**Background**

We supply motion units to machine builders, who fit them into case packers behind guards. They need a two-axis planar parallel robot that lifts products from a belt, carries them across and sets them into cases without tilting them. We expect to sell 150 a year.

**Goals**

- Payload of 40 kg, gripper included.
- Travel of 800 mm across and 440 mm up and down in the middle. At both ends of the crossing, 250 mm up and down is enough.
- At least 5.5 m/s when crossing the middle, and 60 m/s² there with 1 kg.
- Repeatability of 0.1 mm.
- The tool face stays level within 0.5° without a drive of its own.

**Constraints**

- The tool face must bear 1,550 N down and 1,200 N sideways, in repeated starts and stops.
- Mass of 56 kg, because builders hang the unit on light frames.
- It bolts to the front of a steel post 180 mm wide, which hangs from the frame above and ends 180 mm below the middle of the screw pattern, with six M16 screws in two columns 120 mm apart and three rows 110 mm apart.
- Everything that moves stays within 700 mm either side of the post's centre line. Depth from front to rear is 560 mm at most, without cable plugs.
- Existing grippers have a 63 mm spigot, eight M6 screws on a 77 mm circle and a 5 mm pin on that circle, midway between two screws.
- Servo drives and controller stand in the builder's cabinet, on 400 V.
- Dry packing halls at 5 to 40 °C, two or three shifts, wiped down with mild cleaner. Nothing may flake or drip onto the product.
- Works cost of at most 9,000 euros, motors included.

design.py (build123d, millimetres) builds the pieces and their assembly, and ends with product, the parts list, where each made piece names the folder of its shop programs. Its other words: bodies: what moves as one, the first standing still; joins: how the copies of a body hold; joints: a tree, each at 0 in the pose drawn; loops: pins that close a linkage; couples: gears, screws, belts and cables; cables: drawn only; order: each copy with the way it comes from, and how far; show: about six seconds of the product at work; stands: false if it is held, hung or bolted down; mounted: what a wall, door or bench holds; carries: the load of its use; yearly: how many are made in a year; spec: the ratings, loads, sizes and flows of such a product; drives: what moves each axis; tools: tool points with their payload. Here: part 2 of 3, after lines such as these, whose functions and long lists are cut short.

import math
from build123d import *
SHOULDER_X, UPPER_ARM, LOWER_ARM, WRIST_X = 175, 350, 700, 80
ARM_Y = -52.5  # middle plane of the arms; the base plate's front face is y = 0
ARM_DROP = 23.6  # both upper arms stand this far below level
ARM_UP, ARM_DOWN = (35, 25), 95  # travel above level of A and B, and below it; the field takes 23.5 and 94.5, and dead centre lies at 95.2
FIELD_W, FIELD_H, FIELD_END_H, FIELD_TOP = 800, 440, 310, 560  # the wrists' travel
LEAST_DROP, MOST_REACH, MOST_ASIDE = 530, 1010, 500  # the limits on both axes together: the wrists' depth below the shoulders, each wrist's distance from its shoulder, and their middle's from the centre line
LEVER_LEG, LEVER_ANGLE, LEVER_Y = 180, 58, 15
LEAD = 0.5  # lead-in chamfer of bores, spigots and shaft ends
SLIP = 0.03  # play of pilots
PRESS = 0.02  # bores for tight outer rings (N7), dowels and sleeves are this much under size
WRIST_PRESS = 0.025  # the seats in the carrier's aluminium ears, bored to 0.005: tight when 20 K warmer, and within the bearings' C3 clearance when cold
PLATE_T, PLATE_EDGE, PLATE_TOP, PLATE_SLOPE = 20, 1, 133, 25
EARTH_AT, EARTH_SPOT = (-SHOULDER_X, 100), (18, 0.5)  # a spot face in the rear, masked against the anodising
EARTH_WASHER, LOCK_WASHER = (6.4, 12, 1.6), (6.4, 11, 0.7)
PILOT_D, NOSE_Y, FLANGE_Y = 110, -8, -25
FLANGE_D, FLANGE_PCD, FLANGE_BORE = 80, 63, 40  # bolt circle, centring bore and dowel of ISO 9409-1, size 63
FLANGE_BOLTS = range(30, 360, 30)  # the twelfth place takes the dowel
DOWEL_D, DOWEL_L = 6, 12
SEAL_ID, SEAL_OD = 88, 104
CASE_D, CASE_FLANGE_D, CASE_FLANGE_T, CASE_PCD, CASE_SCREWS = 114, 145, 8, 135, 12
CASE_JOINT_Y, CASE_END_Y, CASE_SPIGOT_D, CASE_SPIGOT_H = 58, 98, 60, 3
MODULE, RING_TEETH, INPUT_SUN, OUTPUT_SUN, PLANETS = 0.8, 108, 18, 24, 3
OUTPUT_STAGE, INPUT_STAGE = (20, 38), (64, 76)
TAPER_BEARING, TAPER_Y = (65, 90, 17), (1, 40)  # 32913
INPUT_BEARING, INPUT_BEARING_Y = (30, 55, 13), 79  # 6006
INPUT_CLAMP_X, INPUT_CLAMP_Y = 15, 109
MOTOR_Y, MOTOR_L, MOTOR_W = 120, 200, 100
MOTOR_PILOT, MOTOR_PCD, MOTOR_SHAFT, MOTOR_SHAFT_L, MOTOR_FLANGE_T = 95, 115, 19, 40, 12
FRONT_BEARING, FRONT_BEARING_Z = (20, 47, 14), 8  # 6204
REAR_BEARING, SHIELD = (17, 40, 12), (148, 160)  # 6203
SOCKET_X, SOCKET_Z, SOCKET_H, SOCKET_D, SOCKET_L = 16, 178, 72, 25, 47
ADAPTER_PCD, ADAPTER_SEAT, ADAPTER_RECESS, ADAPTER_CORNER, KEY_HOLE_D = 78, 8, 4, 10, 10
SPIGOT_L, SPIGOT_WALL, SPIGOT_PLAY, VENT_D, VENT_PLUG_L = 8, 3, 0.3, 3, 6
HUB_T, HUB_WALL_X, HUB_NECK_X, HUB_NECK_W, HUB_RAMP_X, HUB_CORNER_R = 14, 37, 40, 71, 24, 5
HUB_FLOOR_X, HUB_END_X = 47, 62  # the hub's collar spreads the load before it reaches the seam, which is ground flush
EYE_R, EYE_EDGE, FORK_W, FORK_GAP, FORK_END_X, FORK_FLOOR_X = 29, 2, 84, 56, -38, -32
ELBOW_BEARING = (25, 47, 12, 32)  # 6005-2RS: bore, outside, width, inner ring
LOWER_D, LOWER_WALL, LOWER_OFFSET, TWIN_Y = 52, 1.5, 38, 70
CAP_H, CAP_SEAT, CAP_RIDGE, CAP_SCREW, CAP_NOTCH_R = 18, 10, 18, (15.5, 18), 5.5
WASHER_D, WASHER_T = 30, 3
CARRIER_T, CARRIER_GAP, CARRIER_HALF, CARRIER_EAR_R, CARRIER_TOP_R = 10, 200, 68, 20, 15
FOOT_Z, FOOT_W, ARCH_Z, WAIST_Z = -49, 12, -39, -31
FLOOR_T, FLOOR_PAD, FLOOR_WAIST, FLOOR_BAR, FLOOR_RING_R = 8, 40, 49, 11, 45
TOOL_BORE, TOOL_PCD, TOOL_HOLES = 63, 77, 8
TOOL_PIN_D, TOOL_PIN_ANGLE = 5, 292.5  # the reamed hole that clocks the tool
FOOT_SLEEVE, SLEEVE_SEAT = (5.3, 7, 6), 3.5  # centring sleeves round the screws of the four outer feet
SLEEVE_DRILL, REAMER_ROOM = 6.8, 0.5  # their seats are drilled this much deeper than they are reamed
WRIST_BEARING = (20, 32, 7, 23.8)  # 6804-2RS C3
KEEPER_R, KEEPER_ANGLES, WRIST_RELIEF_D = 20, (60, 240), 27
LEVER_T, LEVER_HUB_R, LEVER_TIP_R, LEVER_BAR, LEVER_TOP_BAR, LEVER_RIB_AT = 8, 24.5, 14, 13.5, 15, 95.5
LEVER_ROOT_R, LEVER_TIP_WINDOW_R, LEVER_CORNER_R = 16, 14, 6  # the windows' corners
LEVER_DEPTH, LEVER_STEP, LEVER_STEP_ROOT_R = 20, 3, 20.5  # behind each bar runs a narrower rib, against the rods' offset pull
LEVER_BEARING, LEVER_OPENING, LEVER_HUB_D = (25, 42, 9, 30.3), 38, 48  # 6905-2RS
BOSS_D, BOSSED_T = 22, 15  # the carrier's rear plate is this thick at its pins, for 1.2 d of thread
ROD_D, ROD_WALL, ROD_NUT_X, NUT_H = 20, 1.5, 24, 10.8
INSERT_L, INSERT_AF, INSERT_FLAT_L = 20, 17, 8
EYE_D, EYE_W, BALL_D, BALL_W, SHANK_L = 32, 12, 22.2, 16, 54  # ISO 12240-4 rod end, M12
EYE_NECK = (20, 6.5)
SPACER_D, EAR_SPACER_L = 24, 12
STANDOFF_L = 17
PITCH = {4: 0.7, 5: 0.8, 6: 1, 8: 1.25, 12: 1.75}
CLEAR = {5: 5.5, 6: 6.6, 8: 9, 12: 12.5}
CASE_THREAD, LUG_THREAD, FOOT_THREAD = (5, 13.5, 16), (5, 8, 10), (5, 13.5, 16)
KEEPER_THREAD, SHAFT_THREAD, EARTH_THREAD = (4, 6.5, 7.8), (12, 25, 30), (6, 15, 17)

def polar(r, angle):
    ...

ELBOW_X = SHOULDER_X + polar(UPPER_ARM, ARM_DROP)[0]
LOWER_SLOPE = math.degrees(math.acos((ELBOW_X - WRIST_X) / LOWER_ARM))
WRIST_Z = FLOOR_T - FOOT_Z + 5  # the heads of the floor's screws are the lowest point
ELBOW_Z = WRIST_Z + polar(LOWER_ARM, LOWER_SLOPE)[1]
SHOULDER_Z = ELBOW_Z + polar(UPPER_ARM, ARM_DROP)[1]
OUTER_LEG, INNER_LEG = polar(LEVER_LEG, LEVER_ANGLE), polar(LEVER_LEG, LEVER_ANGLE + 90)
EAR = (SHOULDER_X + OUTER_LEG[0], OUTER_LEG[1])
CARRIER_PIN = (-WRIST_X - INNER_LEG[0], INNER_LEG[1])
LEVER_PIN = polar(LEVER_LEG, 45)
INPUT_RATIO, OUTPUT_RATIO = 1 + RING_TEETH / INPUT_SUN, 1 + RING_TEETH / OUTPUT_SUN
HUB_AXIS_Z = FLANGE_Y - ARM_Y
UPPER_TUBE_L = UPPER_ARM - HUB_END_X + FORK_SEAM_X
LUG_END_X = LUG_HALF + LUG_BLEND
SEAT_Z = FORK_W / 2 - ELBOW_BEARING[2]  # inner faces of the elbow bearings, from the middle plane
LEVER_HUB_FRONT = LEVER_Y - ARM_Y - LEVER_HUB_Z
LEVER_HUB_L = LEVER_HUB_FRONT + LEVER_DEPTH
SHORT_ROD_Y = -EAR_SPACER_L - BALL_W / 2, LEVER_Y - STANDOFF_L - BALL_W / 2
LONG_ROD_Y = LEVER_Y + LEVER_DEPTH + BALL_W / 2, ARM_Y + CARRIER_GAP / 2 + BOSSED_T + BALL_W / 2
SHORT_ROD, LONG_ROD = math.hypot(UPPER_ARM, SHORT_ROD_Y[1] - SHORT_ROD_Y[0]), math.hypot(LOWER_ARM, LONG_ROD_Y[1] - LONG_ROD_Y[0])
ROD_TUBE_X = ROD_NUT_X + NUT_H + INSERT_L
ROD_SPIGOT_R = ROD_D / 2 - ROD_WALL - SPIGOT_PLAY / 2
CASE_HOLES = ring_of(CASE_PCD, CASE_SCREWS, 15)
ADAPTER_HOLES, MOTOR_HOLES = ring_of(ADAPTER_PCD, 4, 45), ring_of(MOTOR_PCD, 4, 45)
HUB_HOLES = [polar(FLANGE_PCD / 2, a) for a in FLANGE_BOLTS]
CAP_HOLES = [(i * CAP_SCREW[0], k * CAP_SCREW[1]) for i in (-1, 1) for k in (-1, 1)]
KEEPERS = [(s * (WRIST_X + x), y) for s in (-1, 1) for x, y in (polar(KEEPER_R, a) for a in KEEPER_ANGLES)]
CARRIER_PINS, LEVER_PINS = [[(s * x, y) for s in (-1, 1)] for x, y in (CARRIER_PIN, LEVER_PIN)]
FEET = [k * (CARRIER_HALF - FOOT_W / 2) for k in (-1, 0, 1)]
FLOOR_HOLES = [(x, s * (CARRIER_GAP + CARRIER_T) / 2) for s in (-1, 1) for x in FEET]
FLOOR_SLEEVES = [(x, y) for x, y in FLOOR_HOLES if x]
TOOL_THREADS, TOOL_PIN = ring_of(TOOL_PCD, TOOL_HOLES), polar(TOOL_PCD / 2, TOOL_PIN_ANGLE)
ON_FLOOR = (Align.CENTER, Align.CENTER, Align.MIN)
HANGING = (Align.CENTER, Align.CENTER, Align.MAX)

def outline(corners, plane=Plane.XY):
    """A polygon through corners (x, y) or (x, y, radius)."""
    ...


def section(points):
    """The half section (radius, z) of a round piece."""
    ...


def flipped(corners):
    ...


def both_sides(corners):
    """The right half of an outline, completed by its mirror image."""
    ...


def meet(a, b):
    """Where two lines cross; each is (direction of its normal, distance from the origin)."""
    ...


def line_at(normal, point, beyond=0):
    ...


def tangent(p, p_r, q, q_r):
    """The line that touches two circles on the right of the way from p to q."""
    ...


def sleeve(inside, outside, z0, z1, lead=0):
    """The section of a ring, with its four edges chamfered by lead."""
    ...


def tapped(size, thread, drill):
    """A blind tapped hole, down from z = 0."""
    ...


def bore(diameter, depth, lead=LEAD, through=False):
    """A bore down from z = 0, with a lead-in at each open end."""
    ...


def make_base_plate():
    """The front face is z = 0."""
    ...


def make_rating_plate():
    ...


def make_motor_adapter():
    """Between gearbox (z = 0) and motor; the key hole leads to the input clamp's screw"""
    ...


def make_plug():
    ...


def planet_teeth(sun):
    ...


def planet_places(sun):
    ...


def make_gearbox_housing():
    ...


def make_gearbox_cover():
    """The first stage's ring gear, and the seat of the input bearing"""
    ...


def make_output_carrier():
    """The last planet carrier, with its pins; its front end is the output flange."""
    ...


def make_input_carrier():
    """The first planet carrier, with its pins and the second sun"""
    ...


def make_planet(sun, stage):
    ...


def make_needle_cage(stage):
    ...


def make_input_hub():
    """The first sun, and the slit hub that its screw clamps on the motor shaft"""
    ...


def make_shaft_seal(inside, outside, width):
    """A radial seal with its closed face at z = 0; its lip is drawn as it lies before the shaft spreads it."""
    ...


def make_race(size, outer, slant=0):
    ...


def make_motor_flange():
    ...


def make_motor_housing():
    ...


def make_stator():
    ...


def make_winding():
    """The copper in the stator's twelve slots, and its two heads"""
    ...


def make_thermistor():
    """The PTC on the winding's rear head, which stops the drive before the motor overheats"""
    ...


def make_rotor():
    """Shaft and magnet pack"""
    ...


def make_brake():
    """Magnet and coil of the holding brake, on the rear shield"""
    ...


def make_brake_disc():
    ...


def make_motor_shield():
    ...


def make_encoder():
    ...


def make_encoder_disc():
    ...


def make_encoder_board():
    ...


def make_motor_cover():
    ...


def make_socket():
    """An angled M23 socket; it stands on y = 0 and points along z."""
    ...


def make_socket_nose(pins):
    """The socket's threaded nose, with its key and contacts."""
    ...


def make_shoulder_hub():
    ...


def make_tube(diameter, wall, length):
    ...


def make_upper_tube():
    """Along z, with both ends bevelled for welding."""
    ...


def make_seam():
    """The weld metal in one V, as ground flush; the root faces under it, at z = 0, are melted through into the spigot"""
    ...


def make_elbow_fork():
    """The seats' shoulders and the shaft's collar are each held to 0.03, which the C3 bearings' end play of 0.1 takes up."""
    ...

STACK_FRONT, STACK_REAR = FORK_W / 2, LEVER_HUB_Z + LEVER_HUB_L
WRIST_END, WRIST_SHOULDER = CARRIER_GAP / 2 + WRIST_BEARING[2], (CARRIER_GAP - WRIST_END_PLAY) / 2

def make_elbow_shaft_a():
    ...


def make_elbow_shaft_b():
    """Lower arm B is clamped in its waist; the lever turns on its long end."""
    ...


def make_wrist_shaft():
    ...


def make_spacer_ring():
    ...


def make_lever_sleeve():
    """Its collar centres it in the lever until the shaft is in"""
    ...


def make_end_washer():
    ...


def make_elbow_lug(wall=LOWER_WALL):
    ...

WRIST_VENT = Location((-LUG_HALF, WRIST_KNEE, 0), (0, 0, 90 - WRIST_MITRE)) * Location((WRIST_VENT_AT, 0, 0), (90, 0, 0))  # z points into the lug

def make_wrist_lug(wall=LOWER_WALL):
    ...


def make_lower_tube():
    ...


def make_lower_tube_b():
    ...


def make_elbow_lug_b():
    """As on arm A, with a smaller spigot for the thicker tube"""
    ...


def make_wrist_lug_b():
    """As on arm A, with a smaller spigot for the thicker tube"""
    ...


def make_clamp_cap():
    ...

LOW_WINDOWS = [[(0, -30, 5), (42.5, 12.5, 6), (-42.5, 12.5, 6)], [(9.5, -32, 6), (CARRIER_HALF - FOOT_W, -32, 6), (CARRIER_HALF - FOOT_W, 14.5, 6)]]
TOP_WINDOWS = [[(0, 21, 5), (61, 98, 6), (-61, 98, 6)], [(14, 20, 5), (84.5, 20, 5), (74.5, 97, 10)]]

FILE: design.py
def carrier_profile(tall, stock=0):
    """The lattice of a carrier plate; the tall one reaches up to the long rod's pin."""
    ear, foot, leg = (WRIST_X, 0), FOOT_Z - stock, CARRIER_HALF - FOOT_W
    under = tangent((CARRIER_HALF, WAIST_Z), 0, ear, CARRIER_EAR_R)
    corners = [(FOOT_W / 2, foot), (FOOT_W / 2, ARCH_Z, 6), (leg, ARCH_Z, 6), (leg, foot), (CARRIER_HALF, foot), (CARRIER_HALF, WAIST_Z, 6)]
    if tall:
        side = tangent(ear, CARRIER_EAR_R, CARRIER_PIN, CARRIER_TOP_R)
        corners += [(*meet(under, side), CARRIER_EAR_R), (*meet(side, line_at(90, CARRIER_PIN, CARRIER_TOP_R)), CARRIER_TOP_R)]
    else:
        corners += [(*meet(under, line_at(90, ear, CARRIER_EAR_R)), CARRIER_EAR_R)]
    with BuildSketch() as profile:
        add(outline(both_sides(corners)))
        for middle, beside in (LOW_WINDOWS, TOP_WINDOWS)[:1 + tall]:
            for window in (middle, beside, flipped(beside)):
                add(outline(window), mode=Mode.SUBTRACT)
    return profile.sketch


def sleeve_seat(diameter, depth):
    """A centring sleeve's reamed seat, down from z = 0"""
    with BuildPart() as seat:
        add(bore(diameter, depth, 0.3))
        Cylinder(SLEEVE_DRILL / 2, depth + REAMER_ROOM, align=HANGING)
    return seat.part


def carrier_plate(tall):
    """The inner face, which takes the bearings, is z = 0. The bearings are pressed home against the pockets' floors, and screws secure the rear ones."""
    with BuildPart() as plate:
        extrude(carrier_profile(tall), -CARRIER_T)
        with Locations((-WRIST_X, 0), (WRIST_X, 0)):
            add(bore(WRIST_BEARING[1] - WRIST_PRESS, WRIST_BEARING[2], 0.3), mode=Mode.SUBTRACT)
            Cylinder(WRIST_RELIEF_D / 2, WRIST_BEARING[2] + 1, align=HANGING, mode=Mode.SUBTRACT)  # clears the inner ring
        with Locations(*[Location((x, FOOT_Z, -CARRIER_T / 2), (90, 0, 0)) for x in FEET]):
            add(tapped(*FOOT_THREAD), mode=Mode.SUBTRACT)
        with Locations(*[Location((x, FOOT_Z, -CARRIER_T / 2), (90, 0, 0)) for x in FEET[::2]]):
            add(sleeve_seat(FOOT_SLEEVE[1] + SLIP, SLEEVE_SEAT), mode=Mode.SUBTRACT)
        if tall:
            with Locations(*KEEPERS):
                add(tapped(*KEEPER_THREAD), mode=Mode.SUBTRACT)
            with Locations(*CARRIER_PINS):
                Cylinder(BOSS_D / 2, BOSSED_T, align=HANGING)
                Hole(12 / 2)
    return plate.part


def make_carrier_front():
    return carrier_plate(False)


def make_carrier_rear():
    return carrier_plate(True)


def floor_profile():
    """A waisted frame round the tool ring."""
    end = CARRIER_GAP / 2 + CARRIER_T
    pad, inner = end - FLOOR_PAD, CARRIER_HALF - FLOOR_BAR
    window = [(FOOT_W / 2, 0), (FLOOR_WAIST - FLOOR_BAR, 0), (inner, pad), (inner, end - FOOT_W), (FOOT_W / 2, end - FOOT_W)]
    with BuildSketch() as opening:
        add(outline(window))
        Circle(FLOOR_RING_R, mode=Mode.SUBTRACT)
        fillet(opening.vertices(), 6)
    with BuildSketch() as profile:
        add(outline(both_sides([(CARRIER_HALF, -end), (CARRIER_HALF, -pad), (FLOOR_WAIST, 0, 20), (CARRIER_HALF, pad), (CARRIER_HALF, end)])))
        for half in (opening.sketch, opening.sketch.mirror(Plane.YZ)):
            add([half, half.mirror(Plane.XZ)], mode=Mode.SUBTRACT)
    return profile.sketch


def make_carrier_floor():
    """The tool face is z = 0: a centring bore, eight M6 and a pin hole. The plate is bought quenched and tempered, and all its edges are milled."""
    with BuildPart() as floor:
        extrude(floor_profile(), FLOOR_T, dir=(0, 0, 1))
        add(bore(TOOL_BORE, FLOOR_T), rotation=(180, 0, 0), mode=Mode.SUBTRACT)
        with Locations(*TOOL_THREADS):
            Hole(6 / 2)
        with Locations(*FLOOR_HOLES):
            Hole(CLEAR[5] / 2)
        with Locations(TOOL_PIN):
            add(bore(TOOL_PIN_D, FLOOR_T, 0.3), rotation=(180, 0, 0), mode=Mode.SUBTRACT)
        with Locations(*[(x, y, FLOOR_T) for x, y in FLOOR_SLEEVES]):
            add(sleeve_seat(FOOT_SLEEVE[1] - PRESS, FOOT_SLEEVE[2] / 2), mode=Mode.SUBTRACT)
    return floor.part


# ================================================================ levelling linkage
def lever_profile(ribs=False):
    """The lattice, or the narrower ribs behind it. Symmetric about y; the hub is the origin and the pins lie at 45 degrees."""
    step, hub_r, root_r = (LEVER_STEP, LEVER_HUB_D / 2, LEVER_STEP_ROOT_R) if ribs else (0, LEVER_HUB_R, LEVER_ROOT_R)
    tip_r, corner_r, bar = LEVER_TIP_R - step, LEVER_CORNER_R + step, LEVER_BAR / 2 - step
    edge, top = tangent((0, 0), hub_r, LEVER_PIN, tip_r), line_at(90, LEVER_PIN, tip_r)
    leg = tangent((0, 0), LEVER_HUB_R, LEVER_PIN, LEVER_TIP_R)
    side, under, spine = (leg[0], leg[1] - LEVER_BAR + step), (90, top[1] - LEVER_TOP_BAR + 2 * step), (0, bar)
    below, above = [(leg[0] + 90, LEVER_RIB_AT + s * bar) for s in (-1, 1)]
    inner = [(*meet(spine, side), root_r), (*meet(side, below), corner_r), (*meet(below, spine), corner_r)]
    outer = [(*meet(above, side), corner_r), (*meet(side, under), LEVER_TIP_WINDOW_R + step), (*meet(under, above), corner_r)]
    with BuildSketch() as profile:
        add(outline(both_sides([(0, meet(edge, (0, 0))[1], hub_r), (*meet(edge, top), tip_r)])))
        for window in (inner, outer, flipped(inner), flipped(outer)):
            add(outline(window), mode=Mode.SUBTRACT)
    return profile.sketch


def make_lever():
    """In one piece with its hub, which has a bearing in each end. The lattice's front face is z = 0."""
    with BuildPart() as lever:
        extrude(lever_profile(), -LEVER_T)
        extrude(lever_profile(ribs=True), -LEVER_DEPTH)
        Cylinder(LEVER_HUB_D / 2, LEVER_HUB_FRONT, align=ON_FLOOR)
        Hole(LEVER_OPENING / 2)
        with Locations(Plane.XY.offset(LEVER_HUB_FRONT), Plane.YX.offset(LEVER_DEPTH)):
            add(bore(LEVER_BEARING[1] - PRESS, LEVER_BEARING[2]), mode=Mode.SUBTRACT)
        with Locations(*LEVER_PINS):
            Hole(12 / 2)
    return lever.part


def make_short_rod():
    return make_tube(ROD_D, ROD_WALL, round(SHORT_ROD - 2 * ROD_TUBE_X, 2))


def make_long_rod():
    return make_tube(ROD_D, ROD_WALL, round(LONG_ROD - 2 * ROD_TUBE_X, 2))


ROD_INSERT = [(ROD_D / 2 - LEAD, -INSERT_L), (ROD_D / 2, LEAD - INSERT_L), (ROD_D / 2, 0), (ROD_SPIGOT_R, 0), (ROD_SPIGOT_R, SPIGOT_L - LEAD), (ROD_SPIGOT_R - LEAD, SPIGOT_L)]


def make_rod_insert():
    """Tapped M12 right or left hand, with flats for a spanner; the tube ends at z = 0."""
    with BuildPart() as insert:
        revolve(section([(12 / 2, -INSERT_L), *ROD_INSERT, (12 / 2, SPIGOT_L)]), Axis.Z)
        with Locations(*[(0, s * (INSERT_AF + ROD_D) / 2, -INSERT_L) for s in (-1, 1)]):
            Box(ROD_D, ROD_D, INSERT_FLAT_L, align=ON_FLOOR, mode=Mode.SUBTRACT)
    return insert.part


def rod_spacer_section(length):
    """Wide on the plate at z = 0, and narrow at the ball so that the eye can lean."""
    return [(CLEAR[12] / 2, 0), (SPACER_D / 2, 0), (SPACER_D / 2, length - 4), (BALL_W / 2, length), (CLEAR[12] / 2, length)]


def make_rod_spacer():
    with BuildPart() as spacer:
        revolve(section(rod_spacer_section(EAR_SPACER_L)), Axis.Z)
    return spacer.part


def make_rod_standoff():
    with BuildPart() as standoff:
        revolve(section(rod_spacer_section(STANDOFF_L)), Axis.Z)
    return standoff.part

def make_rod_end():
    """The eye, which tapers into its shank along x; its PTFE liner is drawn as part of it."""
    r, (neck_x, neck_y) = EYE_D / 2, EYE_NECK
    with BuildPart() as eye:
        flank = polar(r, tangent(EYE_NECK, 0, (0, 0), r)[0])
        with BuildSketch():
            Circle(r)
            add(outline([flank, (flank[0], -flank[1]), (neck_x, -neck_y), EYE_NECK]))
        extrude(amount=EYE_W / 2, both=True)
        fillet([e for e in eye.edges().filter_by(Plane.XY) if e.center().X < neck_x - 1], 3)
        revolve(outline([(11, 0), (11, 5.5), (ROD_NUT_X - 4, 5.5), (ROD_NUT_X - 3, 6), (SHANK_L - 1, 6), (SHANK_L, 5), (SHANK_L, 0)]), Axis.X)
        Sphere(BALL_D / 2 + 0.04, mode=Mode.SUBTRACT)
    return eye.part


def make_rod_ball():
    with BuildPart() as ball:
        Sphere(BALL_D / 2)
        Box(EYE_D, EYE_D, BALL_W, mode=Mode.INTERSECT)
        Hole(12.04 / 2)
    return ball.part


# ================================================================ standard parts
def shank(size, length):
    r, c = size / 2, min(0.6, 0.12 * size)
    return section([(0, 0), (r, 0), (r, c - length), (r - c, -length), (0, -length)])


def make_socket_screw(size, length):
    head, key = {5: (8.5, 4), 6: (10, 5), 8: (13, 6)}[size]
    with BuildPart() as screw:
        revolve(shank(size, length), Axis.Z)
        revolve(section([(0, 0), (head / 2, 0), (head / 2, 0.9 * size), (0.45 * head, size), (0, size)]), Axis.Z)
        with BuildSketch(Plane.XY.offset(size)):
            RegularPolygon(key / 2, 6, major_radius=False)
        extrude(amount=-0.55 * size, mode=Mode.SUBTRACT)
    return screw.part


def make_button_screw(length):
    with BuildPart() as screw:
        revolve(shank(4, length), Axis.Z)
        revolve(section([(0, 0), (4.7, 0), (4.7, 0.8), (3.7, 0.8), (3, 1.7, 2), (1.55, 2.2), (0, 2.2)]), Axis.Z)
        with BuildSketch(Plane.XY.offset(2.2)):
            RegularPolygon(2.5 / 2, 6, major_radius=False)
        extrude(amount=-1.3, mode=Mode.SUBTRACT)
    return screw.part


def hexagon(flats, height):
    r, c = flats / 2, 0.062 * flats
    with BuildPart() as head:
        with BuildSketch():
            RegularPolygon(r, 6, major_radius=False)
        extrude(amount=height)
        revolve(section([(0, 0), (r - 0.1, 0), (1.16 * r, c), (1.16 * r, height - c), (r - 0.1, height), (0, height)]), Axis.Z, mode=Mode.INTERSECT)
    return head.part


def make_hex_bolt(size, length):
    with BuildPart() as bolt:
        revolve(shank(size, length), Axis.Z)
        add(hexagon(*{8: (13, 5.3), 12: (18, 7.5)}[size]))
    return bolt.part


def make_lock_nut():
    with BuildPart() as nut:
        add(hexagon(18, NUT_H))
        Hole(12 / 2)
    return nut.part


def make_earth_washer():
    with BuildPart() as washer:
        revolve(sleeve(*EARTH_WASHER[:2], 0, EARTH_WASHER[2]), Axis.Z)
    return washer.part


def make_lock_washer():
    """Drawn with its teeth pressed flat"""
    with BuildPart() as washer:
        revolve(sleeve(*LOCK_WASHER[:2], 0, LOCK_WASHER[2]), Axis.Z)
        with PolarLocations(LOCK_WASHER[1] / 2, 12):
            Box(2, 0.4, 2, mode=Mode.SUBTRACT)
    return washer.part


def make_centring_sleeve():
    with BuildPart() as ring:
        revolve(sleeve(*FOOT_SLEEVE[:2], 0, FOOT_SLEEVE[2], 0.2), Axis.Z)
    return ring.part


def make_dowel(diameter, length):
    with BuildPart() as dowel:
        Cylinder(diameter / 2, length, align=ON_FLOOR)
        chamfer(dowel.edges().filter_by(GeomType.CIRCLE), diameter / 10)
    return dowel.part


def make_inner_ring(bearing):
    with BuildPart() as ring:
        revolve(sleeve(bearing[0], bearing[3], 0, bearing[2]), Axis.Z)
    return ring.part


def make_outer_ring(bearing):
    """With its balls and its two seals, which lie 0.3 below the rings' faces, in one piece"""
    a, b, w = bearing[3] / 2 + 0.1, bearing[1] / 2, bearing[2]
    lip = b - 0.3 * (b - a)
    with BuildPart() as ring:
        revolve(section([(a, 0.3), (lip, 0.3), (lip, 0), (b, 0), (b, w), (lip, w), (lip, w - 0.3), (a, w - 0.3)]), Axis.Z)
    return ring.part


# ================================================================ places
def pivot(x, y, z, angle=0):
    """A frame on an axis: z points to the front, and x stands at angle to the level."""
    c, s = polar(1, angle)
    return Location(Plane((x, y, z), (c, 0, s), (0, -1, 0)))


def rod_frame(start, end):
    way = (Vector(end) - Vector(start)).normalized()
    front = Vector(0, -1, 0) + way * way.Y
    return Location(Plane(start, way, front))


OVER, ALONG_X = Rot(180, 0, 0), Rot(0, 90, 0)
SIDES = (-1, 1)  # A, B
UPPER_ANGLE = {-1: 180 + ARM_DROP, 1: -ARM_DROP}
BASE = pivot(0, 0, SHOULDER_Z)
EARTH = BASE * Pos(*EARTH_AT, EARTH_SPOT[1] - PLATE_T) * OVER
EARTH_STACK = LOCK_WASHER[2] + EARTH_WASHER[2]
DRIVES = [pivot(s * SHOULDER_X, 0, SHOULDER_Z, 180) * OVER for s in SIDES]
OUTPUTS = [pivot(s * SHOULDER_X, 0, SHOULDER_Z, UPPER_ANGLE[s]) * OVER for s in SIDES]
MOTORS = [d * Pos(0, 0, MOTOR_Y) for d in DRIVES]
HUBS = [pivot(s * SHOULDER_X, FLANGE_Y, SHOULDER_Z, UPPER_ANGLE[s]) for s in SIDES]
FORKS = [pivot(s * ELBOW_X, ARM_Y, ELBOW_Z, UPPER_ANGLE[s]) for s in SIDES]
UPPER_TUBES = [hub * Pos(HUB_END_X, 0, HUB_AXIS_Z) * ALONG_X for hub in HUBS]
LOWERS = [pivot(-ELBOW_X, ARM_Y + s * TWIN_Y, ELBOW_Z, -LOWER_SLOPE) * OVER for s in SIDES] + [pivot(ELBOW_X, ARM_Y, ELBOW_Z, 180 + LOWER_SLOPE)]
WRIST_LUGS = [arm * Location((LOWER_ARM, 0, 0), (0, 180, 0)) for arm in LOWERS]
VENTS = [fork * Location((FORK_FLOOR_X, 0, 0), (0, -90, 0)) for fork in FORKS] + [lug * WRIST_VENT for lug in WRIST_LUGS]
CAPS = LOWERS + [arm * Location((LOWER_ARM, 0, 0), (0, 0, 90)) for arm in LOWERS]
CARRIER_PLATES = [pivot(0, ARM_Y - CARRIER_GAP / 2, WRIST_Z, 180) * OVER, pivot(0, ARM_Y + CARRIER_GAP / 2, WRIST_Z)]
FLOOR = Pos(0, ARM_Y, WRIST_Z + FOOT_Z - FLOOR_T)
LEVER = pivot(ELBOW_X, LEVER_Y, ELBOW_Z, LEVER_ANGLE - 45)
PINS = [(EAR[0], SHORT_ROD_Y[0], SHOULDER_Z + EAR[1]), (ELBOW_X + OUTER_LEG[0], SHORT_ROD_Y[1], ELBOW_Z + OUTER_LEG[1]),
        (ELBOW_X + INNER_LEG[0], LONG_ROD_Y[0], ELBOW_Z + INNER_LEG[1]), (-CARRIER_PIN[0], LONG_ROD_Y[1], WRIST_Z + CARRIER_PIN[1])]
BALLS = [pivot(*PINS[0]), pivot(*PINS[1]), pivot(*PINS[2]) * OVER, pivot(*PINS[3]) * OVER]  # z points to the bolt's head
EYES = [rod_frame(PINS[0], PINS[1]), rod_frame(PINS[1], PINS[0]), rod_frame(PINS[2], PINS[3]) * OVER, rod_frame(PINS[3], PINS[2])]
INSERT_PLACE, NUT_PLACE = Pos(ROD_TUBE_X, 0, 0) * ALONG_X, Pos(ROD_NUT_X, 0, 0) * ALONG_X * Rot(0, 0, 30)
ELBOW_SEATS = [fork * Pos(0, 0, z) for fork in FORKS for z in (SEAT_Z, -FORK_W / 2)]
LEVER_SEATS = [LEVER * Pos(0, 0, z - LEVER_DEPTH) for z in (LEVER_HUB_L - LEVER_BEARING[2], 0)]
WRIST_SEATS = [pivot(s * WRIST_X, ARM_Y + y, WRIST_Z) for s in SIDES for y in (-CARRIER_GAP / 2, WRIST_END)]
TAPER_SEATS = [d * place for d in DRIVES for place in (Pos(0, 0, TAPER_Y[0]), Pos(0, 0, TAPER_Y[1] + TAPER_BEARING[2]) * OVER)]
OUTPUT_PLANETS = [o * Pos(x, y) for o in OUTPUTS for x, y in planet_places(OUTPUT_SUN)]
INPUT_PLANETS = [d * Pos(x, y) for d in DRIVES for x, y in planet_places(INPUT_SUN)]
SHAFT_B_ENDS = [FORKS[1] * Pos(0, 0, STACK_FRONT), FORKS[1] * OVER * Pos(0, 0, STACK_REAR)]


def at(places, piece, offset=Location()):
    return [place * offset * piece for place in places]


if __name__ == "__main__":
    screw_m5x16, screw_m5x20, screw_m6x20 = make_socket_screw(5, 16), make_socket_screw(5, 20), make_socket_screw(6, 20)
    assembly = Compound(children=[
        BASE * make_base_plate(),  # Base plate-1
        BASE * make_rating_plate(),  # Rating plate-1
        *at([EARTH, EARTH * Pos(0, 0, EARTH_STACK)], make_lock_washer()),  # Earth lock washer
        EARTH * Pos(0, 0, LOCK_WASHER[2]) * make_earth_washer(),  # Earth washer-1
        EARTH * Pos(0, 0, EARTH_STACK + LOCK_WASHER[2]) * make_socket_screw(6, 16),  # Earth screw-1
        *at(DRIVES, make_gearbox_housing()),  # Gearbox housing
        *at(DRIVES, make_gearbox_cover()),  # Gearbox input housing
        *at(OUTPUTS, make_output_carrier()),  # Output carrier
        *at(DRIVES, make_shaft_seal(SEAL_ID, SEAL_OD, -NOSE_Y), Pos(0, 0, NOSE_Y)),  # Output seal
        *at(TAPER_SEATS, make_race(TAPER_BEARING, True, 1.5)),  # Output bearing cup
        *at(TAPER_SEATS, make_race(TAPER_BEARING, False, 1.5)),  # Output bearing cone
        *at(OUTPUT_PLANETS, make_planet(OUTPUT_SUN, OUTPUT_STAGE)),  # Output planet
        *at(OUTPUT_PLANETS, make_needle_cage(OUTPUT_STAGE)),  # Output needle cage
        *at(DRIVES, make_input_carrier()),  # Input carrier
        *at(INPUT_PLANETS, make_planet(INPUT_SUN, INPUT_STAGE)),  # Input planet
        *at(INPUT_PLANETS, make_needle_cage(INPUT_STAGE)),  # Input needle cage
        *at(DRIVES, make_input_hub()),  # Input hub
        *at(DRIVES, screw_m6x20, Location((INPUT_CLAMP_X, 7, INPUT_CLAMP_Y), (-90, 0, 0))),  # Input clamp screw
        *at(DRIVES, make_race(INPUT_BEARING, True), Pos(0, 0, INPUT_BEARING_Y)),  # Input bearing outer
        *at(DRIVES, make_race(INPUT_BEARING, False), Pos(0, 0, INPUT_BEARING_Y)),  # Input bearing inner
        *at(DRIVES, make_shaft_seal(INPUT_BEARING[0], INPUT_BEARING[1] - 8, 7), Pos(0, 0, CASE_END_Y + CASE_SPIGOT_H) * OVER),  # Input seal
        *at([d * Pos(x, y, PLATE_T + CASE_FLANGE_T) for d in DRIVES for x, y in CASE_HOLES], screw_m5x20),  # Gearbox screw
        *at(DRIVES, make_motor_adapter(), Pos(0, 0, CASE_END_Y)),  # Motor adapter
        *at([d * Pos(x, y, CASE_END_Y + ADAPTER_SEAT) for d in DRIVES for x, y in ADAPTER_HOLES], screw_m6x20),  # Adapter screw
        *at(DRIVES, make_plug(), Location((INPUT_CLAMP_X, MOTOR_W / 2, INPUT_CLAMP_Y), (-90, 0, 0))),  # Key hole plug
        *at(MOTORS, make_motor_flange()),  # Motor flange
        *at(MOTORS, make_motor_housing()),  # Motor housing
        *at(MOTORS, make_stator()),  # Motor stator
        *at(MOTORS, make_winding()),  # Motor winding
        *at(MOTORS, make_thermistor()),  # Winding thermistor
        *at(MOTORS, make_rotor()),  # Motor rotor
        *at(MOTORS, make_shaft_seal(FRONT_BEARING[0], 35, 7)),  # Motor seal
        *at(MOTORS, make_race(FRONT_BEARING, True), Pos(0, 0, FRONT_BEARING_Z)),  # Motor front bearing outer
        *at(MOTORS, make_race(FRONT_BEARING, False), Pos(0, 0, FRONT_BEARING_Z)),  # Motor front bearing inner
        *at(MOTORS, make_race(REAR_BEARING, True), Pos(0, 0, SHIELD[0])),  # Motor rear bearing outer
        *at(MOTORS, make_race(REAR_BEARING, False), Pos(0, 0, SHIELD[0])),  # Motor rear bearing inner
        *at(MOTORS, make_brake()),  # Brake magnet
        *at(MOTORS, make_brake_disc()),  # Brake disc
        *at(MOTORS, make_motor_shield()),  # Motor shield
        *at(MOTORS, make_encoder()),  # Encoder case
        *at(MOTORS, make_encoder_disc()),  # Encoder disc
        *at(MOTORS, make_encoder_board()),  # Encoder board
        *at(MOTORS, make_motor_cover()),  # Motor cover
        *at([m * Pos(s * SOCKET_X, MOTOR_W / 2, SOCKET_Z) for m in MOTORS for s in SIDES], make_socket()),  # Socket body
        *at(MOTORS, make_socket_nose(8), Pos(SOCKET_X, SOCKET_H, SOCKET_Z + SOCKET_L - 14)),  # Power socket
        *at(MOTORS, make_socket_nose(12), Pos(-SOCKET_X, SOCKET_H, SOCKET_Z + SOCKET_L - 14)),  # Encoder socket
        *at([m * Pos(x, y, MOTOR_FLANGE_T) for m in MOTORS for x, y in MOTOR_HOLES], make_socket_screw(8, 30)),  # Motor screw
        *at(HUBS, make_shoulder_hub()),  # Shoulder hub
        *at(HUBS, make_dowel(DOWEL_D, DOWEL_L), Pos(FLANGE_PCD / 2, 0, -DOWEL_L / 2)),  # Hub dowel
        *at([h * Rot(0, 0, a) * Pos(FLANGE_PCD / 2, 0, HUB_T) for h in HUBS for a in FLANGE_BOLTS], make_hex_bolt(8, 25)),  # Hub bolt
        *at(UPPER_TUBES, make_upper_tube()),  # Upper tube
        *at([tube * Pos(0, 0, z) for tube in UPPER_TUBES for z in (0, UPPER_TUBE_L)], make_seam()),  # Weld seam
        *at(FORKS, make_elbow_fork()),  # Elbow fork
        *at(ELBOW_SEATS, make_outer_ring(ELBOW_BEARING)),  # Elbow bearing outer
        *at(ELBOW_SEATS, make_inner_ring(ELBOW_BEARING)),  # Elbow bearing inner
        FORKS[0] * make_elbow_shaft_a(),  # Elbow shaft A-1
        FORKS[1] * make_elbow_shaft_b(),  # Elbow shaft B-1
        *at([FORKS[0], FORKS[0] * OVER, FORKS[1] * OVER], make_spacer_ring(), Pos(0, 0, FORK_W / 2)),  # Spacer ring
        *at(SHAFT_B_ENDS, make_end_washer()),  # End washer
        *at(SHAFT_B_ENDS, make_hex_bolt(12, 25), Location((0, 0, WASHER_T), (0, 0, 30))),  # End bolt
        *at(LOWERS[:2], make_elbow_lug()),  # Elbow lug
        *at(LOWERS[:2], make_lower_tube(), Pos(LUG_END_X, LOWER_OFFSET, 0)),  # Lower tube
        *at(WRIST_LUGS[:2], make_wrist_lug()),  # Wrist lug
        LOWERS[2] * make_elbow_lug_b(),  # Elbow lug B-1
        LOWERS[2] * Pos(LUG_END_X, LOWER_OFFSET, 0) * make_lower_tube_b(),  # Lower tube B-1
        WRIST_LUGS[2] * make_wrist_lug_b(),  # Wrist lug B-1
        *at(VENTS, make_dowel(VENT_D, VENT_PLUG_L)),  # Vent plug
        *at(CAPS, make_clamp_cap()),  # Clamp cap
        *at([c * Location((-CAP_SEAT, y, z), (0, -90, 0)) for c in CAPS for y, z in CAP_HOLES], screw_m5x16),  # Cap screw
        *at([pivot(s * WRIST_X, ARM_Y, WRIST_Z) for s in SIDES], make_wrist_shaft()),  # Wrist shaft
        *at(WRIST_SEATS, make_outer_ring(WRIST_BEARING)),  # Wrist bearing outer
        *at(WRIST_SEATS, make_inner_ring(WRIST_BEARING)),  # Wrist bearing inner
        CARRIER_PLATES[0] * make_carrier_front(),  # Carrier front plate-1
        CARRIER_PLATES[1] * make_carrier_rear(),  # Carrier rear plate-1
        *at([CARRIER_PLATES[1] * Pos(x, y) for x, y in KEEPERS], make_button_screw(5)),  # Keeper screw
        FLOOR * make_carrier_floor(),  # Carrier floor-1
        *at([FLOOR * Pos(x, y, FLOOR_T - FOOT_SLEEVE[2] / 2) for x, y in FLOOR_SLEEVES], make_centring_sleeve()),  # Centring sleeve
        *at([FLOOR * Pos(x, y) * OVER for x, y in FLOOR_HOLES], screw_m5x20),  # Floor screw
        LEVER * make_lever(),  # Lever-1
        *at(LEVER_SEATS, make_outer_ring(LEVER_BEARING)),  # Lever bearing outer
        *at(LEVER_SEATS, make_inner_ring(LEVER_BEARING)),  # Lever bearing inner
        LEVER_SEATS[1] * Pos(0, 0, LEVER_BEARING[2]) * make_lever_sleeve(),  # Lever sleeve-1
        EYES[0] * Pos(ROD_TUBE_X, 0, 0) * make_short_rod(),  # Short rod-1
        EYES[3] * Pos(ROD_TUBE_X, 0, 0) * make_long_rod(),  # Long rod-1
        *at(EYES[::2], make_rod_insert(), INSERT_PLACE),  # Right-hand insert
        *at(EYES[::2], make_lock_nut(), NUT_PLACE),  # Right-hand nut
        *at(EYES[::2], make_rod_end()),  # Right-hand rod end
        *at(BALLS[::2], make_rod_ball()),  # Right-hand rod end ball
        *at(EYES[1::2], make_rod_insert(), INSERT_PLACE),  # Left-hand insert
        *at(EYES[1::2], make_lock_nut(), NUT_PLACE),  # Left-hand nut
        *at(EYES[1::2], make_rod_end()),  # Left-hand rod end
        *at(BALLS[1::2], make_rod_ball()),  # Left-hand rod end ball
        BALLS[0] * Pos(0, 0, -BALL_W / 2 - EAR_SPACER_L) * make_rod_spacer(),  # Rod spacer-1
        BALLS[1] * Pos(0, 0, -BALL_W / 2 - STANDOFF_L) * make_rod_standoff(),  # Rod standoff-1
        *at(BALLS[:2], make_hex_bolt(12, 45), Pos(0, 0, BALL_W / 2)),  # Standoff bolt
        BALLS[2] * Pos(0, 0, BALL_W / 2) * make_hex_bolt(12, 35),  # Lever bolt-1
        BALLS[3] * Pos(0, 0, BALL_W / 2) * make_hex_bolt(12, 30),  # Rod bolt-1
    ])


# ================================================================ product
def copies(name, *numbers):
    return [f"{name}-{n}" for n in numbers]


def share(name, each, k):
    """The copies of a piece that belong to the k-th of several like groups."""
    return copies(name, *range(k * each + 1, (k + 1) * each + 1))


def point(place, *local):
    return [round(v, 3) for v in (place * Pos(*local or (0, 0, 0))).position]


def way(place, *local):
    return [round(v, 6) for v in (place * Pos(*local)).position - place.position]


def thread(size, start, end, male=False):
    return {"male": male, "d": size, "pitch": PITCH[size], "from": list(start), "to": list(end)}


def made(folder, material, finish):
    return {"folder": folder, "material": material, "finish": finish}


STAINLESS, ALLOY, STEEL, BLACK, TEAL = "stainless steel 304", "aluminium 6061-T6", "steel", "#0c0c0c paint", "#2f959c plastic"
HARD_ALLOY, CHROME_STEEL = "aluminium 7075-T6", "stainless steel 420"
BRIGHT, SATIN = "stainless steel", "aluminium"
GEARBOX = "two-stage planetary gearbox, flange output, size 110, ratio 38.5, 480 N m"
MOTOR = "servo motor 400 V, 100 frame, 5.8 N m at standstill, 4.6 N m and 1.9 kW at 4000 rpm, 6000 rpm at most, with 24 V brake, multiturn encoder and PTC thermal protector"
HANDS = ("Right-hand", "Left-hand")
# The parts of each bought unit: copies in one unit, material, finish, grams
GEARBOX_PARTS = {
    "Gearbox housing": (1, STEEL, BRIGHT, 2230), "Gearbox input housing": (1, STEEL, BRIGHT, 1680), "Output carrier": (1, STEEL, BRIGHT, 1840),
    "Output seal": (1, "rubber FKM", "black rubber", 25), "Output bearing cup": (2, STEEL, STEEL, 220), "Output bearing cone": (2, STEEL, STEEL, 100),
    "Output planet": (PLANETS, STEEL, STEEL, 100), "Output needle cage": (PLANETS, STEEL, "brass", 8), "Input carrier": (1, STEEL, STEEL, 270),
    "Input planet": (PLANETS, STEEL, STEEL, 80), "Input needle cage": (PLANETS, STEEL, "brass", 5), "Input hub": (1, STEEL, STEEL, 210),
    "Input clamp screw": (1, STEEL, "blackened steel", 7), "Input bearing outer": (1, STEEL, STEEL, 80), "Input bearing inner": (1, STEEL, STEEL, 40),
    "Input seal": (1, "rubber FKM", "black rubber", 8)}
MOTOR_PARTS = {
    "Motor flange": (1, "aluminium", BLACK, 370), "Motor housing": (1, "aluminium", BLACK, 780), "Motor stator": (1, STEEL, STEEL, 1700),
    "Motor winding": (1, "copper", "copper", 900), "Winding thermistor": (1, "ceramic", "blue plastic", 0.2),
    "Motor rotor": (1, STEEL, STEEL, 1430), "Motor seal": (1, "rubber FKM", "black rubber", 6),
    "Motor front bearing outer": (1, STEEL, STEEL, 75), "Motor front bearing inner": (1, STEEL, STEEL, 35),
    "Motor rear bearing outer": (1, STEEL, STEEL, 45), "Motor rear bearing inner": (1, STEEL, STEEL, 20),
    "Brake magnet": (1, STEEL, "blackened steel", 370), "Brake disc": (1, STEEL, STEEL, 100), "Motor shield": (1, "aluminium", BLACK, 230),
    "Encoder case": (1, "aluminium", SATIN, 50), "Encoder disc": (1, "glass", "clear", 6), "Encoder board": (1, "FR4", "green plastic", 6),
    "Motor cover": (1, "aluminium", BLACK, 280), "Socket body": (2, "zinc", BLACK, 70), "Power socket": (1, "brass", "nickel", 25), "Encoder socket": (1, "brass", "nickel", 25)}
UNIT_THREADS = {
    "Output carrier": [thread(8, (x, -y, FLANGE_Y), (x, -y, FLANGE_Y + 14)) for x, y in HUB_HOLES],
    "Gearbox input housing": [thread(6, (x, y, CASE_END_Y), (x, y, CASE_END_Y - 14)) for x, y in ADAPTER_HOLES],
    "Input hub": [thread(6, (INPUT_CLAMP_X, -0.75, INPUT_CLAMP_Y), (INPUT_CLAMP_X, -14, INPUT_CLAMP_Y))],
    "Input clamp screw": [thread(6, (0, 0, 0), (0, 0, -20), male=True)]}


def unit(name, parts):
    return {piece: {"bought": name, "material": material, "finish": finish, "grams": grams, **({"threads": UNIT_THREADS[piece]} if piece in UNIT_THREADS else {})}
            for piece, (_, material, finish, grams) in parts.items()}


def whole(parts, k):
    return [copy for piece, (each, *_) in parts.items() for copy in share(piece, each, k)]


def bearing(name, size):
    part = {"bought": f"BEARING {size}", "material": STEEL}
    return {f"{name} bearing outer": {**part, "finish": TEAL}, f"{name} bearing inner": part}


def rings(name, *numbers):
    return copies(f"{name} bearing outer", *numbers) + copies(f"{name} bearing inner", *numbers)


def fastener(size, finish=BRIGHT):
    return {"bought": size, "finish": finish}


def rod_end(hand):
    name = f"male rod end M12 {hand.lower()} with PTFE liner, stainless, ISO 12240-4"
    return {f"{hand} rod end": {**fastener(name), "material": STAINLESS, "grams": 75, "threads": [thread(12, (ROD_NUT_X - 3, 0, 0), (SHANK_L, 0, 0), male=True)]},
            f"{hand} rod end ball": {**fastener(name), "material": CHROME_STEEL, "grams": 25}}


PIECES = {
    "Base plate": made("base_plate", ALLOY, "#6f6f6c anodised aluminium"),
    "Rating plate": made("rating_plate", "PET", "#c9c8c2 plastic"),
    "Motor adapter": made("motor_adapter", ALLOY, SATIN),
    "Shoulder hub": made("shoulder_hub", STAINLESS, BRIGHT),
    "Upper tube": made("upper_tube", STAINLESS, BRIGHT),
    "Elbow fork": made("elbow_fork", STAINLESS, BRIGHT),
    "Elbow shaft A": made("elbow_shaft_a", STAINLESS, BRIGHT),
    "Elbow shaft B": made("elbow_shaft_b", STAINLESS, BRIGHT),
    "Spacer ring": made("spacer_ring", STAINLESS, BRIGHT),
    "End washer": made("end_washer", CHROME_STEEL, BRIGHT),
    "Elbow lug": made("elbow_lug", STAINLESS, BRIGHT),
    "Lower tube": made("lower_tube", STAINLESS, BRIGHT),
    "Wrist lug": made("wrist_lug", STAINLESS, BRIGHT),
    "Elbow lug B": made("elbow_lug_b", STAINLESS, BRIGHT),
    "Lower tube B": made("lower_tube_b", STAINLESS, BRIGHT),
    "Wrist lug B": made("wrist_lug_b", STAINLESS, BRIGHT),
    "Clamp cap": made("clamp_cap", STAINLESS, BRIGHT),
    "Wrist shaft": made("wrist_shaft", STAINLESS, BRIGHT),
    "Carrier front plate": made("carrier_front", HARD_ALLOY, SATIN),
    "Carrier rear plate": made("carrier_rear", HARD_ALLOY, SATIN),
    "Carrier floor": made("carrier_floor", CHROME_STEEL, BRIGHT),
    "Lever": made("lever", HARD_ALLOY, SATIN),
    "Lever sleeve": made("lever_sleeve", STAINLESS, BRIGHT),
    "Short rod": made("short_rod", STAINLESS, BRIGHT),
    "Long rod": made("long_rod", STAINLESS, BRIGHT),
    "Right-hand insert": made("rod_insert", STAINLESS, BRIGHT),
    "Left-hand insert": made("rod_insert_left", STAINLESS, BRIGHT),
    "Rod spacer": made("rod_spacer", CHROME_STEEL, BRIGHT),

    "Rod standoff": made("rod_standoff", CHROME_STEEL, BRIGHT),
    **unit(GEARBOX, GEARBOX_PARTS), **unit(MOTOR, MOTOR_PARTS),
    **bearing("Elbow", "6005-2RS C3"), **bearing("Wrist", "6804-2RS C3"), **bearing("Lever", "6905-2RS C3"),
    **rod_end(HANDS[0]), **rod_end(HANDS[1]), "Right-hand nut": fastener("ISO4032 M12"),
    "Left-hand nut": {**fastener("hexagon nut M12 left-hand"), "material": STAINLESS, "grams": 15, "threads": [thread(12, (0, 0, 0), (0, 0, NUT_H))]},
    "Key hole plug": {"bought": "plug for a 10 mm hole", "material": "rubber EPDM", "finish": "black rubber", "grams": 1},
    # The rods' bolts are A4-80, at 65 N m on the short rod and 48 on the long one; end bolts take 25 N m, floor screws 5.5, cap screws 3
    # The earth screw takes 5 N m: the machine's lug goes under its plain washer, one serrated washer bites into the bare plate and the other locks the head
    "Gearbox screw": fastener("ISO4762 M5x20", "zinc steel"), "Floor screw": fastener("ISO4762 M5x20"), "Cap screw": fastener("ISO4762 M5x16"),
    "Adapter screw": fastener("ISO4762 M6x20"), "Motor screw": fastener("ISO4762 M8x30"),
    "Hub bolt": fastener("ISO4017 M8x25", "zinc steel"), "End bolt": fastener("ISO4017 M12x25"), "Rod bolt": fastener("ISO4017 M12x30"),
    "Lever bolt": fastener("ISO4017 M12x35"), "Standoff bolt": fastener("ISO4017 M12x45"),
    "Earth screw": fastener("ISO4762 M6x16"), "Earth washer": fastener("ISO7089 M6"),
    "Earth lock washer": {**fastener("serrated lock washer DIN 6798 A 6.4"), "material": STAINLESS, "grams": 0.4},
    "Centring sleeve": {**fastener("centring sleeve 7 x 5.3 x 6"), "material": STAINLESS, "grams": 0.8},
    "Weld seam": {**fastener("TIG filler rod ER308LSi, 2 mm, as deposited"), "material": STAINLESS, "grams": 15},
    "Vent plug": {**fastener("ISO2338 3x6"), "material": STAINLESS},
    "Keeper screw": {**fastener("flanged button head screw M4 x 5"), "material": STAINLESS, "grams": 1.2, "threads": [thread(4, (0, 0, 0), (0, 0, -5), male=True)]},
    "Hub dowel": {"bought": "ISO2338 6x12"},
}


def clamps(*numbers):
    return [copy for n in numbers for copy in [f"Clamp cap-{n}", *share("Cap screw", 4, n - 1)]]


def lower_weldment(copy, plug):
    return [piece + copy for piece in ("Lower tube", "Elbow lug", "Wrist lug")] + copies("Vent plug", plug)


def rod_ends(n):
    return [f"{hand} {piece}-{n}" for hand in HANDS for piece in ("insert", "nut", "rod end")]


WELDMENTS = [lower_weldment("-1", 3), lower_weldment("-2", 4), lower_weldment(" B-1", 5)]
BODIES = {
    "base": ["Base plate-1"],
    "lower arm A": [*WELDMENTS[0], *WELDMENTS[1], *clamps(1, 2, 4, 5), "Elbow shaft A-1", "Wrist shaft-1", *copies("Spacer ring", 1, 2),
                    *copies("Elbow bearing inner", 1, 2), *copies("Wrist bearing inner", 1, 2)],
    "lower arm B": [*WELDMENTS[2], *clamps(3, 6), "Elbow shaft B-1", "Wrist shaft-2", "Spacer ring-3", "Lever sleeve-1", *copies("End washer", 1, 2), *copies("End bolt", 1, 2),
                    *copies("Elbow bearing inner", 3, 4), *copies("Wrist bearing inner", 3, 4), *copies("Lever bearing inner", 1, 2)],
    "carrier": ["Carrier floor-1", "Carrier front plate-1", "Carrier rear plate-1", *share("Floor screw", 6, 0), *share("Keeper screw", 4, 0),
                *share("Centring sleeve", 4, 0), *share("Wrist bearing outer", 4, 0), "Left-hand rod end ball-2", "Rod bolt-1"],
    "lever": ["Lever-1", *copies("Lever bearing outer", 1, 2), "Left-hand rod end ball-1", "Right-hand rod end ball-2",
              "Rod standoff-1", "Standoff bolt-2", "Lever bolt-1"],
    "short rod": ["Short rod-1", *rod_ends(1)],
    "long rod": ["Long rod-1", *rod_ends(2)],
}
AXIS, FRONT, REAR, UP, DOWN = [0, 1, 0], [0, -1, 0], [0, 1, 0], [0, 0, 1], [0, 0, -1]


def hinge(name, on, moves, place, axis=AXIS, **more):
    return {"name": name, "type": "hinge", "on": on, "moves": moves, "at": point(place), "axis": axis, **more}


JOINTS, COUPLES, DRIVE_LIST, JOINS, CABLES = [], [], [], [], []
for k, side in enumerate("AB"):
    n, arm, shoulder, lowering = k + 1, f"upper arm {side}", f"shoulder {side}", [0, SIDES[k], 0]
    BODIES[arm] = [f"{piece}-{n}" for piece in ("Shoulder hub", "Upper tube", "Elbow fork", "Vent plug", "Hub dowel", "Output carrier")] + [
        *share("Weld seam", 2, k), *share("Hub bolt", len(FLANGE_BOLTS), k), *share("Elbow bearing outer", 2, k), *share("Output bearing cone", 2, k)]
    BODIES[f"rotor {side}"] = [f"{piece}-{n}" for piece in ("Motor rotor", "Brake disc", "Encoder disc", "Motor front bearing inner", "Motor rear bearing inner",
                                                            "Input hub", "Input clamp screw", "Input bearing inner")]
    BODIES[f"input carrier {side}"] = [f"Input carrier-{n}"]
    # The ranges are the controller's, and hold only within its limits on both axes together: see permitted()
    JOINTS += [hinge(shoulder, "base", arm, HUBS[k], lowering, range=[-ARM_UP[k] - ARM_DROP, ARM_DOWN - ARM_DROP]),
               hinge(f"elbow {side}", arm, f"lower arm {side}", FORKS[k]),
               hinge(f"motor {side}", "base", f"rotor {side}", MOTORS[k], lowering),
               hinge(f"first stage {side}", "base", f"input carrier {side}", DRIVES[k] * Pos(0, 0, CASE_JOINT_Y), lowering)]
    COUPLES += [{"follows": f"first stage {side}", "drive": shoulder, "ratio": OUTPUT_RATIO, "between": [f"Input carrier-{n}", f"Output planet-{PLANETS * k + 1}"], "unit": True},
                {"follows": f"motor {side}", "drive": f"first stage {side}", "ratio": INPUT_RATIO, "between": [f"Input hub-{n}", f"Input planet-{PLANETS * k + 1}"], "unit": True}]
    for stage, places, sun, carrier, housing, turning in (("Output", OUTPUT_PLANETS, OUTPUT_SUN, arm, "Gearbox housing", shoulder),
                                                        ("Input", INPUT_PLANETS, INPUT_SUN, f"input carrier {side}", "Gearbox input housing", f"first stage {side}")):
        for p in range(PLANETS * k, PLANETS * n):
            planet = f"{stage.lower()} planet {p + 1}"
            BODIES[planet] = [f"{stage} planet-{p + 1}", f"{stage} needle cage-{p + 1}"]
            JOINTS.append(hinge(f"{planet} pin", carrier, planet, places[p] * Pos(0, 0, sum(OUTPUT_STAGE if stage == "Output" else INPUT_STAGE) / 2), lowering))
            COUPLES.append({"follows": f"{planet} pin", "drive": turning, "ratio": -RING_TEETH / planet_teeth(sun), "between": [f"{stage} planet-{p + 1}", f"{housing}-{n}"], "unit": True})
    # Rated is what it holds for good: 5.8 N m x 38.5 x 0.94; that falls to 200 at 150 deg/s and to 166 at 620. The peak is set by the drive's current limit, below the gearbox's 480.
    # The speed, 5,390 rpm at the motor, is reached only in passing and with light loads
    DRIVE_LIST.append({"joint": shoulder, "by": [f"Motor stator-{n}", f"Motor rotor-{n}"], "rated": 210, "peak": 450, "speed": 840, "brake": True})
    # All welds are TIG, purged and ground flush. A jig clocks an arm's two ends by their flat faces and holds each seam open by what its shrinkage closes: 0.5 on thin walls, 1.5 here.
    # The upper arm's bevels are dressed bright and welded through the whole wall: a root pass into the spigot, checked with dye, and two filling passes; each lot's first arm is X-rayed.
    # That is a backed butt weld of fatigue class 71, which bears a range of 52 MPa for good; the design loads give 44 at the shoulder
    # The vent is welded shut once the arm is cold; only then is the arm machined and passivated
    JOINS += [[f"Upper tube-{n}", f"Shoulder hub-{n}", "weld"], [f"Upper tube-{n}", f"Elbow fork-{n}", "weld"], [f"Vent plug-{n}", f"Elbow fork-{n}", "weld"],
              [f"Hub dowel-{n}", f"Shoulder hub-{n}", "press"], [f"Input hub-{n}", f"Motor rotor-{n}", "clamp"], [f"Key hole plug-{n}", f"Motor adapter-{n}", "press"]]
    JOINS += [[seam, f"{piece}-{n}", "weld"] for seam, casting in zip(share("Weld seam", 2, k), ("Shoulder hub", "Elbow fork")) for piece in ("Upper tube", casting)]
    JOINS += [[outer, f"Elbow fork-{n}", "press"] for outer in share("Elbow bearing outer", 2, k)]
    JOINS += [[outer, f"Carrier {end} plate-1", "press"] for outer, end in zip(share("Wrist bearing outer", 2, k), ("front", "rear"))]
JOINTS += [hinge("wrist A", "lower arm A", "carrier", pivot(-WRIST_X, ARM_Y, WRIST_Z)), hinge("lever pivot", "lower arm B", "lever", LEVER),
           hinge("short rod pin", "base", "short rod", BALLS[0]), hinge("long rod pin", "lever", "long rod", BALLS[2])]
# Lower tube B has square ends, which the jig holds open by 1; it is welded with filler through the whole wall into the spigots, and each lot's first arm is X-rayed
JOINS += [[tube, lug, "weld"] for tube, *lugs, _ in WELDMENTS for lug in lugs]
JOINS += [[plug, wrist_lug, "weld"] for *_, wrist_lug, plug in WELDMENTS]
JOINS += [[f"Clamp cap-{n + 1}", shaft, "clamp"] for n, shaft in enumerate(["Elbow shaft A-1"] * 2 + ["Elbow shaft B-1"] + ["Wrist shaft-1"] * 2 + ["Wrist shaft-2"])]
JOINS += [[f"{hand} insert-{n}", rod, "weld"] for n, rod in enumerate(["Short rod-1", "Long rod-1"], 1) for hand in HANDS]
JOINS += [[ring, "Carrier floor-1", "press"] for ring in share("Centring sleeve", 4, 0)]
JOINS += [[outer, "Lever-1", "press"] for outer in copies("Lever bearing outer", 1, 2)]
JOINS += [["Rating plate-1", "Base plate-1", "glue"]]


def put(what, coming, travel=60):
    return {"put": [what] if isinstance(what, str) else what, "from": coming, "travel": travel}


def group(name, first, *steps):
    return {"group": name, "steps": [{"put": [first]}, *steps]}


def cap_steps(n):
    away = way(CAPS[n - 1], -1, 0, 0)
    return [put(f"Clamp cap-{n}", away, 45), put(share("Cap screw", 4, n - 1), away, 30)]


def rod_steps(name, tube, n):
    ends = [(hand, way(eye, -1, 0, 0)) for hand, eye in zip(HANDS, EYES[2 * n - 2:])]
    return [*[group(f"{hand} end {n}", f"{hand} nut-{n}", put([f"{hand} rod end-{n}", f"{hand} rod end ball-{n}"], out, 40)) for hand, out in ends],
            group(name, tube, *[put(f"{hand} insert-{n}", out, 20) for hand, out in ends], *[put(f"@{hand} end {n}", out, 30) for hand, out in ends])]


ORDER = [{"put": ["Base plate-1"]}, put("Rating plate-1", FRONT, 10),
         *[put(copy, REAR, 20) for copy in ("Earth lock washer-1", "Earth washer-1", "Earth lock washer-2", "Earth screw-1")]]
for k, side in enumerate("AB"):
    n, along = k + 1, way(HUBS[k], 1, 0, 0)
    ORDER += [put(whole(GEARBOX_PARTS, k), REAR), put(share("Gearbox screw", CASE_SCREWS, k), REAR, 30),
              put(f"Motor adapter-{n}", REAR, 30), put(share("Adapter screw", 4, k), REAR, 40),
              put(whole(MOTOR_PARTS, k), REAR), put(share("Motor screw", 4, k), REAR, 40), put(f"Key hole plug-{n}", UP, 15),
              group(f"upper arm {side}", f"Shoulder hub-{n}", put(f"Upper tube-{n}", along, 20), put(f"Elbow fork-{n}", along, 20),
                    {"put": share("Weld seam", 2, k), "in_place": "poured"}, put(f"Vent plug-{n}", along, 70),
                    put(f"Hub dowel-{n}", REAR, 20), put(rings("Elbow", 2 * k + 1), FRONT, 20), put(f"Elbow shaft {side}-1", REAR, 150), put(rings("Elbow", 2 * k + 2), REAR, 80)),
              put(f"@upper arm {side}", FRONT, 40), put(share("Hub bolt", len(FLANGE_BOLTS), k), FRONT, 80)]
# Every bearing is pressed in by its outer ring; its journal is smeared with fitting paste and slides home by hand
ORDER += [group("lever", "Lever-1", put(rings("Lever", 1), FRONT, 15), put("Lever sleeve-1", REAR, 50), put(rings("Lever", 2), REAR, 15)),
          put("End washer-1", FRONT, 10), put("End bolt-1", FRONT, 30), put("Spacer ring-3", REAR), put("@lever", REAR), put("End washer-2", REAR, 10), put("End bolt-2", REAR, 30),
          put("Spacer ring-1", FRONT), put("Spacer ring-2", REAR)]
for k, (place, (tube, elbow_lug, wrist_lug, plug)) in enumerate(zip(LOWERS, WELDMENTS)):
    ORDER.append(group(f"lower tube {k + 1}", tube, put(elbow_lug, way(place, -1, 0, 0), 20), put(wrist_lug, way(place, 1, 0, 0), 20),
                       put(plug, way(VENTS[k + 2], 0, 0, -1), 10)))
for n in (1, 2):
    ORDER += [put(f"@lower tube {n}", way(LOWERS[0], 1, 0, 0), 40), *cap_steps(n)]
# Wrist shaft A is clamped while it is pushed to the rear and B while it is pushed to the front, so the carrier keeps none of their end play
ORDER += [group("front plate", "Carrier front plate-1", *[put(rings("Wrist", n), REAR, 15) for n in (1, 3)]),
          group("floor", "Carrier floor-1", put(share("Centring sleeve", 4, 0), UP, 10)),
          group("carrier", "Carrier rear plate-1", *[put(rings("Wrist", n), FRONT, 15) for n in (2, 4)], put(share("Keeper screw", 4, 0), FRONT, 15),
                put(copies("Wrist shaft", 1, 2), FRONT, 20), put("@front plate", FRONT, 20), put("@floor", DOWN, 20), put(share("Floor screw", 6, 0), DOWN, 30)),
          put("@carrier", way(LOWERS[0], 0, -1, 0), 80), *cap_steps(4), *cap_steps(5),
          {**put("@lower tube 3", way(LOWERS[2], 1, 0, 0), 50), "turn": {"at": point(FORKS[1]), "axis": FRONT, "angle": 10}}, *cap_steps(3), *cap_steps(6),
          *rod_steps("short rod", "Short rod-1", 1), *rod_steps("long rod", "Long rod-1", 2),
          put(["Rod spacer-1", "Rod standoff-1"], FRONT, 30), put("@short rod", FRONT, 30), put(copies("Standoff bolt", 1, 2), FRONT),
          put("@long rod", REAR, 30), put(["Lever bolt-1", "Rod bolt-1"], REAR, 40)]


def permitted(x, below):
    """The controller's limits on both axes together, for the middle of the wrists. They hold in jogging too: it brakes ahead of them, and a pose beyond them trips the stop circuit.
    The upper one, 30 above the field, keeps the long rod 10 clear of gearbox B.
    The one to the sides, 100 outside the field, keeps the lower arms' ends within 646 of the centre line.
    The lower one follows the field's bottom edge, 5 to 10 under it: no elbow opens beyond 146 degrees, and in the middle both shoulders stop at 73.
    There the design loads put 2.4 kN at most into a rod, 2.6 on a lever bearing, 4.9 on an elbow bearing and 103 MPa into shaft B."""
    return below >= LEAST_DROP and abs(x) <= MOST_ASIDE and math.hypot(abs(x) + SHOULDER_X - WRIST_X, below) <= MOST_REACH


def shoulders(x, below):
    """The shoulder angles that bring the middle of the wrists to x, so far below the shoulders."""
    if not permitted(x, below):
        raise ValueError(f"{x}, {below} lies beyond the controller's limits")
    pose = {}
    for s, side in zip(SIDES, "AB"):
        out = s * x - (SHOULDER_X - WRIST_X)
        reach = math.hypot(out, below)
        drop = math.atan2(below, out) - math.acos((UPPER_ARM ** 2 + reach ** 2 - LOWER_ARM ** 2) / (2 * UPPER_ARM * reach))
        pose[f"shoulder {side}"] = round(math.degrees(drop) - ARM_DROP, 1)
    return pose


# One packing cycle: pick on the left, place on the right, then the full stroke in the middle
END_X, END_HIGH, END_LOW = FIELD_W / 2, FIELD_TOP + 60, FIELD_TOP + FIELD_END_H
CYCLE = [(-END_X, END_HIGH, 0.7), (-END_X, END_LOW, 0.5), (-END_X, END_HIGH, 0.5), (0, FIELD_TOP, 0.4), (END_X, END_HIGH, 0.4), (END_X, END_LOW, 0.5), (END_X, END_HIGH, 0.5),
         (0, FIELD_TOP, 0.6), (0, FIELD_TOP + FIELD_H, 0.9), (0, SHOULDER_Z - WRIST_Z, 0.8)]


def lead(motor, d, colour, *stations):
    return {"d": d, "finish": f"{colour} plastic", "through": [["base", point(motor, *p), way(motor, *heading)] for p, heading in stations]}
